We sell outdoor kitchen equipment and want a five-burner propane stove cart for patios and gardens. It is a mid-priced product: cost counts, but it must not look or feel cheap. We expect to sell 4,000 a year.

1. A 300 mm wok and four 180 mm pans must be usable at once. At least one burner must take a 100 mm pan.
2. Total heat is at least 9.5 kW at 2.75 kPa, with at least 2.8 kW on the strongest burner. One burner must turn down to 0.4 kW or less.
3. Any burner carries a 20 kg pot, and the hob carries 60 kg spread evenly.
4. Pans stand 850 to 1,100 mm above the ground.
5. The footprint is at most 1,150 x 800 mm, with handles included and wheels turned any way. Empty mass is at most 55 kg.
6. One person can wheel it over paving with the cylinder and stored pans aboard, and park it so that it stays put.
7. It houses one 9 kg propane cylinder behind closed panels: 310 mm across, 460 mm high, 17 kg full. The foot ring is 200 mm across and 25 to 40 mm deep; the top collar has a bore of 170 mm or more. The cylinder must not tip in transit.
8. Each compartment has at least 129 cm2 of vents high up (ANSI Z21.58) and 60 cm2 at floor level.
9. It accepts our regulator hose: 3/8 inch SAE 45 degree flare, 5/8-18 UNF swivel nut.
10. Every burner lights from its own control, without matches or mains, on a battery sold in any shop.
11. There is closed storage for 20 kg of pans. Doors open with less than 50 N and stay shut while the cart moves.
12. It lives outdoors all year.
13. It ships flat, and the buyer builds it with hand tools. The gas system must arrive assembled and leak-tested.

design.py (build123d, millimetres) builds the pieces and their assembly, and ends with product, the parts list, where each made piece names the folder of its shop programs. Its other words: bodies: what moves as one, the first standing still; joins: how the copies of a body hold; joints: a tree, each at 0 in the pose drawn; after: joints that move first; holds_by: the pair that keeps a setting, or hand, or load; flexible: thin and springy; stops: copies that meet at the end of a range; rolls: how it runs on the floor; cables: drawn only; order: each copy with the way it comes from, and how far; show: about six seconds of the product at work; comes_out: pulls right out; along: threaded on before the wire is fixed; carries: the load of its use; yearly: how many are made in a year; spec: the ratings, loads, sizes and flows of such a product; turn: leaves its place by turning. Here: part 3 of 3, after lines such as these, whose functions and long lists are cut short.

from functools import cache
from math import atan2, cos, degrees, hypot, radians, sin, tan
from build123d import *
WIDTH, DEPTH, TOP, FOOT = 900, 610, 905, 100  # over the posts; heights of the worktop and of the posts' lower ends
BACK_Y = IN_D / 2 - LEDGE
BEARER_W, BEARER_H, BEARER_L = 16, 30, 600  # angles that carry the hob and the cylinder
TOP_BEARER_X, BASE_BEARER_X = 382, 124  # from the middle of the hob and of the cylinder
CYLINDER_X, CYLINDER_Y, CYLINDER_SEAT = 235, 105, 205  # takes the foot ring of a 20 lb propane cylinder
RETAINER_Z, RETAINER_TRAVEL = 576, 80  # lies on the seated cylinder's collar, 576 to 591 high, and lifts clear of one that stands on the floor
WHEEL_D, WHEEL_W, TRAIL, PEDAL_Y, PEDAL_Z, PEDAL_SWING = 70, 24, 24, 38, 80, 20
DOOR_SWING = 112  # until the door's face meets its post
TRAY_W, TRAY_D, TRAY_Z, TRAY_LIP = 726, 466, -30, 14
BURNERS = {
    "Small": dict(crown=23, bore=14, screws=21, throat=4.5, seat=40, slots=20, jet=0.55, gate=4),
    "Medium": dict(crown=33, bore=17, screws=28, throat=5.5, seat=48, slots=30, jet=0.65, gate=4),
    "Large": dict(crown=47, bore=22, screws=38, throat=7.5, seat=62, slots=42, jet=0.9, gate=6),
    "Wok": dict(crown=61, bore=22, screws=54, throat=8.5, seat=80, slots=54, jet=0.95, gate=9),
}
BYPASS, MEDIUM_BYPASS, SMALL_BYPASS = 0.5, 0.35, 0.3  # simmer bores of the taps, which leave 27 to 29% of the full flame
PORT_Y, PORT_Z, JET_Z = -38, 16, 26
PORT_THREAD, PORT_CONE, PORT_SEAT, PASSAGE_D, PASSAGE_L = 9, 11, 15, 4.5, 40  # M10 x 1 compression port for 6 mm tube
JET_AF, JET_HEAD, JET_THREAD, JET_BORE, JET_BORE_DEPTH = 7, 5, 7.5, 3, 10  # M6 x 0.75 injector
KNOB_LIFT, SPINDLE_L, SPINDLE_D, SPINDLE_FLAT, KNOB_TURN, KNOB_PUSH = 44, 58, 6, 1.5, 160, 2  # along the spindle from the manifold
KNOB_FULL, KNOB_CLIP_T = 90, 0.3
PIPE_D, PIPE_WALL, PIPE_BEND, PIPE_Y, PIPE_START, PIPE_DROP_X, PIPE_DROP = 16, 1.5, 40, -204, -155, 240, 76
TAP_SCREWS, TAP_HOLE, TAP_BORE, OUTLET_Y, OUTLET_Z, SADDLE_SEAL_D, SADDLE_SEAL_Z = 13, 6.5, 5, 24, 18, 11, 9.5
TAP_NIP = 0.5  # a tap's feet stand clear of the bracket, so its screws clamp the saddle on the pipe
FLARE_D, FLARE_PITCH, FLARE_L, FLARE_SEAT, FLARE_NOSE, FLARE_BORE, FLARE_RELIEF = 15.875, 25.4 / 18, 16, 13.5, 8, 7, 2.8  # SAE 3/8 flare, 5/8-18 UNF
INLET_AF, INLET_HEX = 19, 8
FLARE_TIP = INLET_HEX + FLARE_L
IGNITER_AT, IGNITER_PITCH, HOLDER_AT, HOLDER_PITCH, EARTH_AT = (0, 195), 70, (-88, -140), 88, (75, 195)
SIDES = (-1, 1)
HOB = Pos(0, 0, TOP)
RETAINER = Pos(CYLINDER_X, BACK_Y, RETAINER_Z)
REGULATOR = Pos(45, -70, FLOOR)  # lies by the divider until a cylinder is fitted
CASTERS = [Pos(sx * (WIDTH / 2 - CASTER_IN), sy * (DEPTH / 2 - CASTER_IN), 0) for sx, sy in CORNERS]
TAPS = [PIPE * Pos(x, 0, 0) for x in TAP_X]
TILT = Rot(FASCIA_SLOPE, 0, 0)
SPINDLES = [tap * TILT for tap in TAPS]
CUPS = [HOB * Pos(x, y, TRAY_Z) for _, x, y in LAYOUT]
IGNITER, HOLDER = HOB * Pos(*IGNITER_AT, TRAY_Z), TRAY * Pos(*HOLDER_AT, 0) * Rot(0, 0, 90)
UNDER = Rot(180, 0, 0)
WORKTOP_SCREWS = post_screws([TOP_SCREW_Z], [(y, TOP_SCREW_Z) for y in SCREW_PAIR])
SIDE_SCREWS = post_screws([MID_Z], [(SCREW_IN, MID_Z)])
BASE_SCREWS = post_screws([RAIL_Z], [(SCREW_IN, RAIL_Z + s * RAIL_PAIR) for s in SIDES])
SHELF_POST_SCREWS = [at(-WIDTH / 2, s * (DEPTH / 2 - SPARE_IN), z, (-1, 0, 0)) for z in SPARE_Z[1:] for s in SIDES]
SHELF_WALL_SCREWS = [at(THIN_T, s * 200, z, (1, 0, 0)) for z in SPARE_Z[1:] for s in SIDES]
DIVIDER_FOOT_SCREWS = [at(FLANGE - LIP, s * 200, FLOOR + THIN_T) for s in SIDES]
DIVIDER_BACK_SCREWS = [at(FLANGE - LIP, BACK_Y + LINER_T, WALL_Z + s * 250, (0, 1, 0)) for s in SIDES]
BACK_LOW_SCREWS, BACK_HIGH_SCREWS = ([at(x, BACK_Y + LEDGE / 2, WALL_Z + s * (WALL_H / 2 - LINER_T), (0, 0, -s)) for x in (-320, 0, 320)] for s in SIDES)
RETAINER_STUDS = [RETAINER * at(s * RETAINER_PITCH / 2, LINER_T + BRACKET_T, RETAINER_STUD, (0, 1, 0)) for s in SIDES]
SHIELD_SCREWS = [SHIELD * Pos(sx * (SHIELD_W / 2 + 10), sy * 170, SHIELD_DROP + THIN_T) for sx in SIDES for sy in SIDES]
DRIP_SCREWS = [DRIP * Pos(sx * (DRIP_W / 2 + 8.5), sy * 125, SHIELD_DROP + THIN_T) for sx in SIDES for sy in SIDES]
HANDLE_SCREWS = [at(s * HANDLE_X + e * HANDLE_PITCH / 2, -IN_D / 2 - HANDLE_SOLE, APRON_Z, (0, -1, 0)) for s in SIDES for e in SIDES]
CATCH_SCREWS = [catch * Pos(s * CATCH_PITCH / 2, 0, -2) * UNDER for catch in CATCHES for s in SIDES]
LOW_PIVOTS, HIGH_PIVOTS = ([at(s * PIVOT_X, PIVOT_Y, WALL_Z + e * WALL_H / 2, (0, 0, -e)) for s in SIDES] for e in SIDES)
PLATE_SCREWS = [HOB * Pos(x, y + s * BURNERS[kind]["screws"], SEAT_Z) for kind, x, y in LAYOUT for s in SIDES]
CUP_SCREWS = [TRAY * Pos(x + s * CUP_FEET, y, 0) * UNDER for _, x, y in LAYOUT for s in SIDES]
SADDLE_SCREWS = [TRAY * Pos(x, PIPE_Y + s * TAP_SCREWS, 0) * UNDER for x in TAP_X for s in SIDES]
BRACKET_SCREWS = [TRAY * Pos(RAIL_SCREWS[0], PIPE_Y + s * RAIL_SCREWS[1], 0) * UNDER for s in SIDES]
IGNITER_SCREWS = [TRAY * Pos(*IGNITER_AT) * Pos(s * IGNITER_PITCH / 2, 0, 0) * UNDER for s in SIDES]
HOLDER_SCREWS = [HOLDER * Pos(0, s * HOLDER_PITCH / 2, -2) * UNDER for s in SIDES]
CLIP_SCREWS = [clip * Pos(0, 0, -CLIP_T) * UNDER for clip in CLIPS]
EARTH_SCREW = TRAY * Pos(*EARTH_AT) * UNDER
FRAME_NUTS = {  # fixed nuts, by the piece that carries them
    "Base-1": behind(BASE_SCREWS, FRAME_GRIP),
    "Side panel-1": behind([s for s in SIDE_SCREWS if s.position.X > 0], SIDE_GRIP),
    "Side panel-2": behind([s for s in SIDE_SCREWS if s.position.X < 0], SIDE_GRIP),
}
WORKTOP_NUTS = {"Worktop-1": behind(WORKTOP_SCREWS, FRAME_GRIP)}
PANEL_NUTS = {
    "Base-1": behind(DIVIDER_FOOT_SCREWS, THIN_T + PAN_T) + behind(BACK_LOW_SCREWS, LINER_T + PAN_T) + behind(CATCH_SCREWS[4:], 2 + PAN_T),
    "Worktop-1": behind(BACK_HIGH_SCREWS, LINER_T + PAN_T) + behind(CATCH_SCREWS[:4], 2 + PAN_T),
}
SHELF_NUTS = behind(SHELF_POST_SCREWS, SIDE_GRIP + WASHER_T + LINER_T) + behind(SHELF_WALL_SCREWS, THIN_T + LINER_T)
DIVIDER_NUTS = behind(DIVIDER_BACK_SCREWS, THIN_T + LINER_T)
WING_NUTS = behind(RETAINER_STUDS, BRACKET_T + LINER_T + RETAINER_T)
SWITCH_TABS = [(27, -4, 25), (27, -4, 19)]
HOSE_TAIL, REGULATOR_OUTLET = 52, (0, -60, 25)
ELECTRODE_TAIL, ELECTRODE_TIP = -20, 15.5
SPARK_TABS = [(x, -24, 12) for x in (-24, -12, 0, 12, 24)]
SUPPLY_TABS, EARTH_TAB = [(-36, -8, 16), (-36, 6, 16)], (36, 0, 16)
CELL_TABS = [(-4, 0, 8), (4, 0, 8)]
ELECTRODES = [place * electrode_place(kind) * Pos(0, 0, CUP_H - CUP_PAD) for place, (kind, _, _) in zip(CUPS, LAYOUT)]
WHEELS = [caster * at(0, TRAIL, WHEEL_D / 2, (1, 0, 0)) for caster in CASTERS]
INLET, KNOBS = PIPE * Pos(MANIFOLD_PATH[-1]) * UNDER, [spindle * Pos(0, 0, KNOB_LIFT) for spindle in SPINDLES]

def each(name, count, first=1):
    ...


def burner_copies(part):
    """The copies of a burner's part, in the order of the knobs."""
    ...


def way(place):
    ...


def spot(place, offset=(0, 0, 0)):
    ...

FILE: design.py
def put(copies, towards, travel):
    return {"put": copies if isinstance(copies, list) else [copies], "from": towards, "travel": travel}


def drive(name, screws, first=1, travel=18, then=()):
    """One step for each way that these screws point; then: their further way out of the cabinet."""
    copies = each(name, len(screws), first)
    return [{"put": [c for c, s in zip(copies, screws) if way(s) == list(w)], "path": [[v * travel for v in w], *then]} for w in dict.fromkeys(tuple(way(s)) for s in screws)]


def hosts(nuts):
    return [host for host, places in nuts.items() for _ in places]


def fix_nuts(host, how):
    return [step for name, nuts, join in FIXED_NUTS if host in nuts and join == how for step in drive(name, nuts[host], hosts(nuts).index(host) + 1, 3)]


def swing_in(copy, x, angle):
    """A bearer is longer than the opening between the lips: it swings in about a corner of its rear end."""
    return {"put": [copy], "turn": {"at": [x, BEARER_L / 2, 0], "axis": Z, "angle": angle}, "path": [[0, -45, 0], [0, 0, -70]]}


def made(material, finish, *names):
    return {name: {"folder": name.lower().replace(" ", "_"), "material": material, "finish": finish} for name in names}


def bought(name, finish, material, grams, *threads):
    return {"bought": name, "finish": finish, "material": material, "grams": grams, "threads": list(threads)}


def thread(d, pitch, start, end, male=False):
    return {"male": male, "d": d, "pitch": pitch, "from": start, "to": end}


def lead(d, finish, *points):
    return {"d": d, "finish": finish, "through": [["frame", p, v] for p, v in points]}


def spark_lead(tab, electrode):
    """Runs low over the tray, under the feed tubes, and rises to the electrode's tail."""
    start, tail = Vector(spot(IGNITER, tab)), Vector(spot(electrode, (0, 0, ELECTRODE_TAIL)))
    bend, foot = start - Vector(0, 12, 4), Vector(tail.X, tail.Y, start.Z - 4)
    run = (foot - bend).normalized()
    return lead(2.2, "white plastic", (list(start), NY), (list(bend + run * 10), list(run)), (list(foot - run * 14), list(run)), (list(tail), Z))


X, Y, Z, NX, NY, NZ = [1, 0, 0], [0, 1, 0], [0, 0, 1], [-1, 0, 0], [0, -1, 0], [0, 0, -1]
COAT, ENAMEL, BLACK = "#3b3c3f paint", "#232324 paint", "#2e2f31 plastic"
CASTER, TAP = "swivel caster 70 mm with brake, M10 stem, 100 kg", "gas tap, propane, push to turn, with ignition switch, for 16 mm manifold, simmer bypass {} mm"
TAP_KINDS = {"Tap": TAP.format(BYPASS), "Medium tap": TAP.format(MEDIUM_BYPASS), "Small tap": TAP.format(SMALL_BYPASS)}
TAP_COPIES = ["Medium tap-1", "Tap-1", "Tap-2", "Medium tap-2", "Small tap-1"]
SPINDLE_COPIES = [tap.replace("-", " spindle-") for tap in TAP_COPIES]
WELD_NUT_THREAD = thread(6, 1, [0, 0, -0.7], [0, 0, 5])
M6_SCREWS = {length: bought(f"flanged button screw M6 x {length}, black stainless, with locking patch", "blackened steel", "stainless steel 304", 2 + length / 5,
                            thread(6, 1, [0, 0, 0], [0, 0, -length], True)) for length in (8, 16)}

IN_WEATHER, SHELTERED = {"finish": "blackened steel", "material": "stainless steel 304"}, {"finish": "zinc steel"}  # small screws: black stainless outside, zinc plated 8.8 inside
CUP, JET, CROWN, CAP = (burner_copies(part) for part in ("cup", "injector", "crown", "cap"))
CAP[2] = "Ring cap-1"
TUBE = ["Front tube-1", "Rear tube-1", "Wok tube-1", "Rear tube-2", "Front tube-2"]

POST_COPIES, DOOR_COPIES = each("Right post", 2) + each("Left post", 2), ["Left door-1", "Right door-1"]
SUPPORTS = ["Left support-1", "Centre support-1", "Right support-1"]
FIXED_NUTS = [("Frame nut", FRAME_NUTS, "weld"), ("Worktop nut", WORKTOP_NUTS, "weld"), ("Panel nut", PANEL_NUTS, "press")]
FOUR, FIVE = range(1, 5), range(1, 6)
OUT_BACK, OUT_BELOW = [[40, 0, 0], [0, 600, 0]], [[CYLINDER_X, CYLINDER_Y - BACK_Y, 0], [0, 0, -700]]

product = {
    "name": "Five-burner gas stove cart",
    "yearly": 4000,
    "pieces": {
        **made("steel DC01", COAT, "Base", "Base bearer", "Right post", "Left post", "Side panel", "Back panel", "Divider", "Shelf", "Left door", "Right door", "Door stiffener", "Retainer brace"),
        **made("mild steel S235", COAT, "Foot plate", "Cylinder retainer"),
        **made("stainless steel 304", "stainless steel", "Worktop", "Worktop bearer", "Pivot plate", "Hob top"),
        **made("galvanised steel DX51D", "zinc steel", "Tray", "Hob clip", "Heat shield", "Drip shield"),
        **made("aluminium 5052-H32", "aluminium", "Badge"),
        **made("PA6-GF30", BLACK, "Handle"),
        **made("ASA", BLACK, "Pull"),
        **made("PC-ABS", "chrome", "Knob"),
        **made("cold-heading steel C10C", "zinc steel", "Pivot screw"),
        **made("mild steel S235", "zinc steel", "Manifold", "Tap bracket"),
        **made("structural steel S355", "zinc steel", "Backing plate"),
        **made("brass C360", "brass", "Manifold plug", "Gas inlet", *[f"{kind} injector" for kind in BURNERS]),
        **made("rubber NBR", "black rubber", "Saddle seal"),
        **made("silicone", "black rubber", "Knob gasket"),
        **made("aluminium 3003-H14", "aluminium", "Front tube", "Rear tube", "Wok tube"),
        **made("aluminium A380", "aluminium", "Inner crown", *[f"{kind} {part}" for kind in BURNERS for part in ("cup", "crown")]),
        **made("steel DC01", "#4a4a4c paint", "Small cap", "Medium cap", "Large cap", "Ring cap", "Inner cap"),
        **made("cast iron", ENAMEL, "Left support", "Centre support", "Right support"),
        "Caster stem": bought(CASTER, "zinc steel", "steel", 60, thread(10, 1.5, [0, 0, FOOT], [0, 0, FOOT + 20], True)),
        "Caster fork": bought(CASTER, "chrome", "steel", 150),
        "Caster hub": bought(CASTER, "#a8232b plastic", "PP", 40),
        "Caster tyre": bought(CASTER, "#38383a plastic", "TPU", 38),
        "Caster pedal": bought(CASTER, "chrome", "steel", 30),
        "Caster nut": {"bought": "ISO7040 M10"},

        "Backing nut": {"bought": "ISO7040 M6"},
        "Shelf nut": {"bought": "ISO7040 M5"},
        **{f"{name} nut": {"bought": "ISO10511 M4"} for name in ("Earth", "Divider", "Shield", "Bracket")},
        "Frame nut": bought("hexagon weld nut DIN 929 M6, plain steel", COAT, "mild steel S235", 3, WELD_NUT_THREAD),
        "Worktop nut": bought("hexagon weld nut DIN 929 M6, A2", "stainless steel", "stainless steel 304", 3, WELD_NUT_THREAD),
        "Panel nut": {"bought": "CLINCH M4", "material": "stainless steel 420"},  # hardened, to clinch in the stainless worktop too
        "Retainer stud": {"bought": "STUD M5x12"},
        "Wing nut": {"bought": "DIN315 M5"},
        "Door washer": {"bought": "NYLON M8"},
        "Shelf washer": {"bought": "ISO7089 M6"},
        "Catch": bought("magnetic door catch, 15 N", BLACK, "PP", 15),
        **{f"{name} screw": M6_SCREWS[8] for name in ("Base", "Side", "Worktop")},
        "Handle screw": M6_SCREWS[16],
        "Long shelf screw": {"bought": "ISO7380 M5x12", **IN_WEATHER},
        "Short shelf screw": {"bought": "ISO7380 M5x10", **SHELTERED},
        "Panel screw": {"bought": "ISO7380 M4x6", **IN_WEATHER},
        "Catch screw": {"bought": "ISO7380 M4x6", **SHELTERED},
        "Divider screw": {"bought": "ISO7380 M4x8", **IN_WEATHER},
        **{f"{name} screw": {"bought": "ISO7380 M4x8", **SHELTERED} for name in ("Shield", "Cup", "Tray")},
        "Plate screw": {"bought": "ISO7380 M4x8", "finish": "stainless steel", "material": "stainless steel 304"},
        "Bracket screw": {"bought": "ISO7380 M4x10", **SHELTERED},
        "Saddle screw": {"bought": "ISO7380 M4x12", **SHELTERED},
        "Sheet screw": {"bought": "TAPPING 3.5x9.5"},
        "Hob seal": bought("self-adhesive soft EPDM foam tape 15 x 3", "black rubber", "foam", 8),
        **{name: bought(unit, "aluminium", "aluminium", 60, thread(10, 1, [0, OUTLET_Y, OUTLET_Z], [0, OUTLET_Y - PORT_THREAD, OUTLET_Z]),
                        *[thread(4, 0.7, [0, s * TAP_SCREWS, TAP_NIP - PIPE_D / 2], [0, s * TAP_SCREWS, 11 - PIPE_D / 2]) for s in SIDES]) for name, unit in TAP_KINDS.items()},
        **{f"{name} spindle": bought(unit, "brass", "brass", 18) for name, unit in TAP_KINDS.items()},
        "Knob clip": {**bought("knob spring clip for a 6 mm D spindle, 30 to 50 N to pull off", "stainless steel", "stainless spring steel 301", 0.6), "flexible": True},
        "Grommet": bought("NBR grommet, 16 bore, for a 28 hole", "black rubber", "rubber NBR", 3),
        "Regulator": bought("propane regulator 2.75 kPa, 1 kg/h, with Type 1 coupling and 750 mm hose", "aluminium", "zinc", 350),
        "Hose nut": bought("swivel nut of the regulator's hose, 3/8 flare", "brass", "brass", 40, thread(FLARE_D, FLARE_PITCH, [0, 0, INLET_HEX + 4], [0, 0, FLARE_TIP - 4])),
        "Tube nut": bought("compression nut with olive, M10 x 1, for 6 mm tube", "brass", "brass", 8, thread(10, 1, [0, 0, 1], [0, 0, 1.5 - PORT_THREAD], True)),
        "Electrode": bought("spark electrode, ceramic, 10 kV", "white", "ceramic", 3),
        "Igniter": bought("pulse igniter 1.5 V 0.3 W, five outlets", BLACK, "PBT-GF30 V0", 60, *[thread(4, 0.7, [s * IGNITER_PITCH / 2, 0, 0], [s * IGNITER_PITCH / 2, 0, 9]) for s in SIDES]),
        "Cell holder": bought("holder for one D cell", BLACK, "PA6", 20),
        "Cell": bought("alkaline D cell LR20, 1.5 V", "#b87333 paint", "steel", 140),
        "Support foot": bought("push-in silicone foot 8 x 3", "black rubber", "silicone", 0.2),
    },
    "bodies": {
        "frame": ["Base-1"],
        **{name: [DOOR_COPIES[i], f"Door stiffener-{i + 1}", f"Pull-{i + 1}"] for i, name in enumerate(("left door", "right door"))},
        "retainer": ["Cylinder retainer-1"],
        **{f"wing nut {i}": [f"Wing nut-{i}"] for i in (1, 2)},
        **{f"knob {i}": [f"Knob-{i}", f"Knob clip-{i}", SPINDLE_COPIES[i - 1]] for i in FIVE},
        **{f"fork {i}": [f"Caster fork-{i}"] for i in FOUR},
        **{f"wheel {i}": [f"Caster hub-{i}", f"Caster tyre-{i}"] for i in FOUR},
        **{f"pedal {i}": [f"Caster pedal-{i}"] for i in FOUR},
    },
    "joins": [
        *[[f"Foot plate-{i}", POST_COPIES[i - 1], "weld"] for i in FOUR],  # MIG fillets
        *[[f"{host} bearer-{i}", f"{host}-1", "weld"] for host in ("Base", "Worktop") for i in (1, 2)],  # spot welds along the flange (the worktop's under the hob's rim), TIG fillets at the leg's ends
        *[[f"{name}-{i + 1}", host, join] for name, nuts, join in FIXED_NUTS for i, host in enumerate(hosts(nuts))],  # projection welded or clinched
        *[[f"Door stiffener-{i + 1}", leaf, "weld"] for i, leaf in enumerate(DOOR_COPIES)],  # spot welds along the brims and on the tongues
        *[[plate, "Worktop-1", "weld"] for plate in each("Pivot plate", 2)], ["Retainer brace-1", "Back panel-1", "weld"],  # spot welds
        *[[stud, "Retainer brace-1", "press"] for stud in each("Retainer stud", 2)],
        ["Manifold-1", "Tap bracket-1", "weld"],  # TIG, on both sides of the pipe beyond the outer taps
        ["Grommet-1", "Heat shield-1", "snap"], ["Regulator-1", "Base-1", "rests"],
        *[[f"Pull-{i + 1}", leaf, "snap"] for i, leaf in enumerate(DOOR_COPIES)],
        ["Badge-1", "Worktop-1", "glue"], ["Hob seal-1", "Worktop-1", "glue"],  # both self-adhesive
        ["Manifold plug-1", "Manifold-1", "solder"], ["Gas inlet-1", "Manifold-1", "solder"],  # silver brazed by torch
        *[[f"Knob-{i}", f"Knob clip-{i}", "press"] for i in FIVE],  # only the crush ribs grip, 0.22 tight; the flat drives
        *[[f"Knob clip-{i}", SPINDLE_COPIES[i - 1], "clamp"] for i in FIVE],
        *[[f"Knob gasket-{i}", "Hob top-1", "snap"] for i in FIVE],
        *[[f"Tube nut-{i + end}", TUBE[i - 1], "crimp"] for i in FIVE for end in (0, 5)],  # only the olive bites, and the nut turns on the tube
        *[[head, base, "rests"] for head, base in zip(CROWN + CAP, CUP + CROWN)],
        ["Inner crown-1", "Wok crown-1", "rests"], ["Inner cap-1", "Inner crown-1", "rests"],
        *[[f"Support foot-{i + 1}", SUPPORTS[i // 4], "press"] for i in range(12)],
        *[[foot, "Hob top-1", "rests"] for foot in each("Support foot", 12)],
        ["Cell-1", "Cell holder-1", "snap"],
    ],
    "joints": [
        *[{"name": name, "type": "hinge", "on": "frame", "moves": name, "at": spot(LOW_PIVOTS[i]), "axis": [0, 0, SIDES[i]], "range": [0, DOOR_SWING],
           "holds_by": [f"Catch-{i + 1}", DOOR_COPIES[i]]} for i, name in enumerate(("left door", "right door"))],
        *[{"name": f"wing nut {i + 1}", "type": "screw", "on": "frame", "moves": f"wing nut {i + 1}", "at": spot(place), "axis": NY, "pitch": 0.8, "range": [0, 3600],
           "comes_out": True} for i, place in enumerate(WING_NUTS)],
        {"name": "retainer", "type": "slide", "on": "frame", "moves": "retainer", "at": spot(RETAINER), "axis": Z, "range": [0, RETAINER_TRAVEL],
         "after": {"wing nut 1": 360, "wing nut 2": 360}, "holds_by": ["Wing nut-1", "Cylinder retainer-1"]},
        *[{"name": f"knob {i}", "type": "turn-slide", "on": "frame", "moves": f"knob {i}", "at": spot(SPINDLES[i - 1]), "axis": way(SPINDLES[i - 1]),
           "range": {"slide": [-KNOB_PUSH, 0], "turn": [0, KNOB_TURN]}, "holds_by": [TAP_COPIES[i - 1], SPINDLE_COPIES[i - 1]]} for i in FIVE],
        *[{"name": f"swivel {i}", "type": "hinge", "on": "frame", "moves": f"fork {i}", "at": spot(CASTERS[i - 1], (0, 0, FOOT - 10)), "axis": Z} for i in FOUR],
        *[{"name": f"wheel {i}", "type": "hinge", "on": f"fork {i}", "moves": f"wheel {i}", "at": spot(WHEELS[i - 1]), "axis": X} for i in FOUR],
        *[{"name": f"brake {i}", "type": "hinge", "on": f"fork {i}", "moves": f"pedal {i}", "at": spot(CASTERS[i - 1], (0, PEDAL_Y, PEDAL_Z)), "axis": NX, "range": [0, PEDAL_SWING],
           "holds_by": [f"Caster fork-{i}", f"Caster pedal-{i}"]} for i in FOUR],
    ],
    "stops": [{"joint": name, "at": angle, "between": [leaf, other]} for name, leaf, post, catch in (("left door", "Left door-1", "Left post-1", "Catch-1"), ("right door", "Right door-1", "Right post-1", "Catch-2"))
              for angle, other in ((0, catch), (DOOR_SWING, post))]
             + [{"joint": "retainer", "at": end, "between": ["Cylinder retainer-1", "Retainer stud-1"]} for end in (0, RETAINER_TRAVEL)],
    "rolls": {"along": Y, "wheels": [[f"wheel {i}", f"Caster tyre-{i}"] for i in FOUR]},
    "cables": [
        lead(14, "black rubber", (spot(INLET, (0, 0, HOSE_TAIL)), NZ), (spot(REGULATOR, (0, -140, 150)), NZ), (spot(REGULATOR, REGULATOR_OUTLET), Y)),  # the regulator's hose
        *[spark_lead(SPARK_TABS[i], electrode) for i, electrode in zip((1, 0, 2, 4, 3), ELECTRODES)],
        *[lead(1.5, colour, (spot(a, tab), X), (spot(a, (29, 16, tab[2] + 4)), Y), (spot(b, (0, 20, tab[2] + 10)), X), (spot(b, tab), NX))
          for tab, colour in zip(SWITCH_TABS, ("red plastic", "blue plastic")) for a, b in zip(TAPS, TAPS[1:])],  # the five switches lie in parallel
        lead(1.5, "red plastic", (spot(HOLDER, CELL_TABS[0]), Z), (spot(TAPS[0], (36, 36, 18)), NY), (spot(TAPS[0], SWITCH_TABS[0]), NX)),
        lead(1.5, "blue plastic", (spot(TAPS[1], SWITCH_TABS[1]), X), (spot(TAPS[1], (33, 16, 20)), Y), (spot(HOB, (-90, 40, -2)), Y), (spot(IGNITER, SUPPLY_TABS[0]), X)),
        lead(1.5, "black plastic", (spot(HOLDER, CELL_TABS[1]), Z), (spot(HOLDER, (18, 0, 13)), Y), (spot(HOB, (-100, 60, -16)), Y), (spot(IGNITER, SUPPLY_TABS[1]), X)),
        lead(1.5, "green plastic", (spot(IGNITER, EARTH_TAB), X), (spot(HOB, (*EARTH_AT, TRAY_Z + 4)), NZ)),
    ],
    "order": [
        *[{"group": f"leg {i}", "steps": [
            {"put": [POST_COPIES[i - 1]]}, put(f"Foot plate-{i}", NZ, 10),
            put([f"Caster {part}-{i}" for part in ("stem", "fork", "hub", "tyre", "pedal")], NZ, 30), put(f"Caster nut-{i}", Z, 810)]} for i in FOUR],
        {"group": "base", "steps": [
            {"put": ["Base-1"]}, swing_in("Base bearer-2", CYLINDER_X + BASE_BEARER_X - BEARER_W, -35), swing_in("Base bearer-1", CYLINDER_X - BASE_BEARER_X, -35),
            *fix_nuts("Base-1", "weld"), *fix_nuts("Base-1", "press"), put(each("Catch", 2, 3), Z, 10), *drive("Catch screw", CATCH_SCREWS[4:], 5)]},
        {"put": ["@base"]},
        *[put(f"@leg {i}", NZ, 810) for i in FOUR],
        *drive("Base screw", BASE_SCREWS),
        *[{"group": f"side {i + 1}", "steps": [{"put": [panel]}, *fix_nuts(panel, "weld")]} for i, panel in enumerate(each("Side panel", 2))],
        put("@side 1", Z, 760), put("@side 2", Z, 760), *drive("Side screw", SIDE_SCREWS),
        {"put": each("Shelf washer", 4), "path": [[60, 0, 0], [0, 0, 560]]},
        *[{"put": [f"Shelf-{i}"], "path": [[60, 0, 0], [0, 0, 560]]} for i in (2, 1)], *drive("Long shelf screw", SHELF_POST_SCREWS),
        put("Divider-1", Z, 760), *drive("Panel screw", DIVIDER_FOOT_SCREWS, then=OUT_BACK), *drive("Short shelf screw", SHELF_WALL_SCREWS, then=OUT_BACK),
        *drive("Shelf nut", SHELF_NUTS, travel=60, then=[[0, 0, -30], [0, -600, 0]]),
        put("Heat shield-1", Z, 80), put("Drip shield-1", Z, 80), *drive("Shield screw", SHIELD_SCREWS + DRIP_SCREWS, travel=60),
        *[{"put": each("Shield nut", 2, first), "path": [[0, 0, -40], [inward, 0, 0], [0, 600, 0]]} for first, inward in ((1, 60), (3, -60), (5, 60), (7, 60))],
        {"group": "gas rail", "steps": [
            {"put": ["Manifold-1"]}, put("Tap bracket-1", NZ, 20), put("Manifold plug-1", NX, 12), put("Gas inlet-1", NZ, 12)]},
        *[{"group": f"tube {i}", "steps": [{"put": [TUBE[i - 1]]}, put(f"Tube nut-{i}", NY, 25), put(f"Tube nut-{i + 5}", Y, 25)]} for i in FIVE],
        *[{"group": f"burner {i}", "steps": [{"put": [CUP[i - 1]]}, put(JET[i - 1], Z, 30), put(f"Electrode-{i}", Z, 30)]} for i in FIVE],
        *[{"group": f"gas line {i}", "steps": [
            {"put": [TAP_COPIES[i - 1], SPINDLE_COPIES[i - 1]]}, put(f"Saddle seal-{i}", NZ, 20), put(f"@tube {i}", Y, 20), put(f"@burner {i}", Y, 20)]} for i in FIVE],
        *[{"group": f"knob {i}", "steps": [{"put": [f"Knob-{i}"]}, put(f"Knob clip-{i}", way(TILT * UNDER), 20)]} for i in FIVE],
        {"group": "hob", "steps": [
            {"put": ["Tray-1"]}, put("@gas rail", Z, 130), *drive("Bracket screw", BRACKET_SCREWS), put(each("Bracket nut", 2), Z, 40),
            *[put(f"@gas line {i}", Z, 50) for i in FIVE], *drive("Saddle screw", SADDLE_SCREWS), *drive("Cup screw", CUP_SCREWS),
            put("Igniter-1", Z, 90), put("Cell holder-1", NZ, 20), *drive("Sheet screw", HOLDER_SCREWS, 5), *drive("Tray screw", IGNITER_SCREWS + [EARTH_SCREW]), put("Earth nut-1", Z, 90),
            put("Hose nut-1", NZ, 30),  # the leak test follows
            put("Hob top-1", Z, 50), *drive("Plate screw", PLATE_SCREWS),
            put(each("Knob gasket", 5), way(TILT), 30), *[put(f"@knob {i}", way(TILT), 30) for i in FIVE]]},
        {"group": "worktop", "steps": [
            {"put": ["Worktop-1"]}, *fix_nuts("Worktop-1", "weld"), {"put": each("Pivot plate", 2), "path": [[0, 45, 0], [0, 0, -20]]},
            *[swing_in(f"Worktop bearer-{i + 1}", s * (TOP_BEARER_X - BEARER_W), -35 * s) for i, s in enumerate(SIDES)], *fix_nuts("Worktop-1", "press"),
            put(each("Handle", 2), NY, 10), *drive("Handle screw", HANDLE_SCREWS, travel=60),
            *[{"put": each(name, 4), "path": [[0, 45, 0], [0, 0, -60]]} for name in ("Backing plate", "Backing nut")],
            put("Badge-1", NY, 10), put(each("Catch", 2), NZ, 10), *drive("Catch screw", CATCH_SCREWS[:4]), put("Hob seal-1", Z, 10),
            put("@hob", Z, 140), put(each("Hob clip", 4), NZ, 60), *drive("Sheet screw", CLIP_SCREWS, travel=40)]},
        {"put": ["Regulator-1"], "path": [[0, 0, 20], [40, 0, 0], [0, -600, 0]]},  # on its hose, which enters the shield's slot
        put("@worktop", Z, 130), *drive("Worktop screw", WORKTOP_SCREWS),
        {"group": "back", "steps": [{"put": ["Retainer brace-1"]}, *drive("Retainer stud", RETAINER_STUDS), put("Back panel-1", NY, 40),
                                    put("Cylinder retainer-1", NY, 15), *drive("Wing nut", WING_NUTS)]},
        put(each("Door washer", 2), NY, 20),
        *[step for i, leaf in enumerate(DOOR_COPIES) for step in (
            {"group": leaf[:-2].lower(), "steps": [{"put": [leaf]}, put(f"Door stiffener-{i + 1}", Y, 25), put(f"Pull-{i + 1}", NY, 20)]}, put("@" + leaf[:-2].lower(), NY, 70))],
        *drive("Pivot screw", LOW_PIVOTS), *drive("Pivot screw", HIGH_PIVOTS, 3, 60, [[0, 600, 0]]),
        *[{"put": each(name, 2, 5), "path": [[0, 0, -13], [0, 150, 0], [0, 0, -160]]} for name in ("Backing plate", "Backing nut")],
        *[{"put": [name], "path": [[0, 0, rise], [0, 600, 0]]} for name, rise in (("Grommet-1", -85), ("Cell-1", -50))],

        put("@back", Y, 130), *drive("Panel screw", BACK_LOW_SCREWS + BACK_HIGH_SCREWS, 3),
        *drive("Divider screw", DIVIDER_BACK_SCREWS), *drive("Divider nut", DIVIDER_NUTS, then=OUT_BELOW),
        put(CROWN, Z, 50), put("Inner crown-1", Z, 30), put(CAP + ["Inner cap-1"], Z, 30),
        *[step for i, name in enumerate(SUPPORTS) for step in (
            {"group": name[:-2].lower(), "steps": [{"put": [name]}, put(each("Support foot", 4, 4 * i + 1), NZ, 10)]}, put("@" + name[:-2].lower(), Z, 60))],
    ],
    "show": [
        {"move": {"roll": -150}, "seconds": 1},
        {"move": {f"brake {i}": PEDAL_SWING for i in FOUR}, "seconds": 0.4},
        {"move": {"left door": 100, "right door": 100}, "seconds": 1.4},
        {"move": {f"knob {i}.slide": -KNOB_PUSH for i in FIVE}, "seconds": 0.4},
        {"move": {f"knob {i}.turn": KNOB_FULL for i in FIVE}, "seconds": 1},
        {"move": {**{f"knob {i}.slide": 0 for i in FIVE}, "knob 1.turn": KNOB_TURN, "knob 5.turn": KNOB_TURN}, "seconds": 0.8},
        {"move": {"left door": 0, "right door": 0}, "seconds": 1.2},
    ],
    "carries": [{"on": [name], "newtons": 200} for name in SUPPORTS] + [{"on": [name], "newtons": 100} for name in each("Shelf", 2)] + [
        {"on": ["Base-1"], "newtons": 170}],  # the full cylinder, which bears only on the rim of its seat
    "spec": {
        "use": "outdoor", "size": [WIDTH, None, None], "grams": 45100, "volts": 1.5, "watts": 0.3,
        "mates": [["Gas inlet-1", "5/8-18"]],  # takes the regulator's hose
        # The supports' fingertips get as hot as the caps, their frames and feet do not
        "hot": {**{name: 350 for name in CAP + ["Inner cap-1"]}, **{name: 250 for name in CROWN + ["Inner crown-1"]}},
        "flows": [{"of": "propane", "bar": 0.0275, "in": spot(INLET, (0, 0, FLARE_TIP - 4)), "out": spot(CUPS[i - 1], (0, 0, JET_Z - 3)),
                   "open": {f"knob {i}.turn": KNOB_FULL}, "shut": {f"knob {i}.turn": 0}, "bore": JET_BORE} for i in FIVE],
    },
}
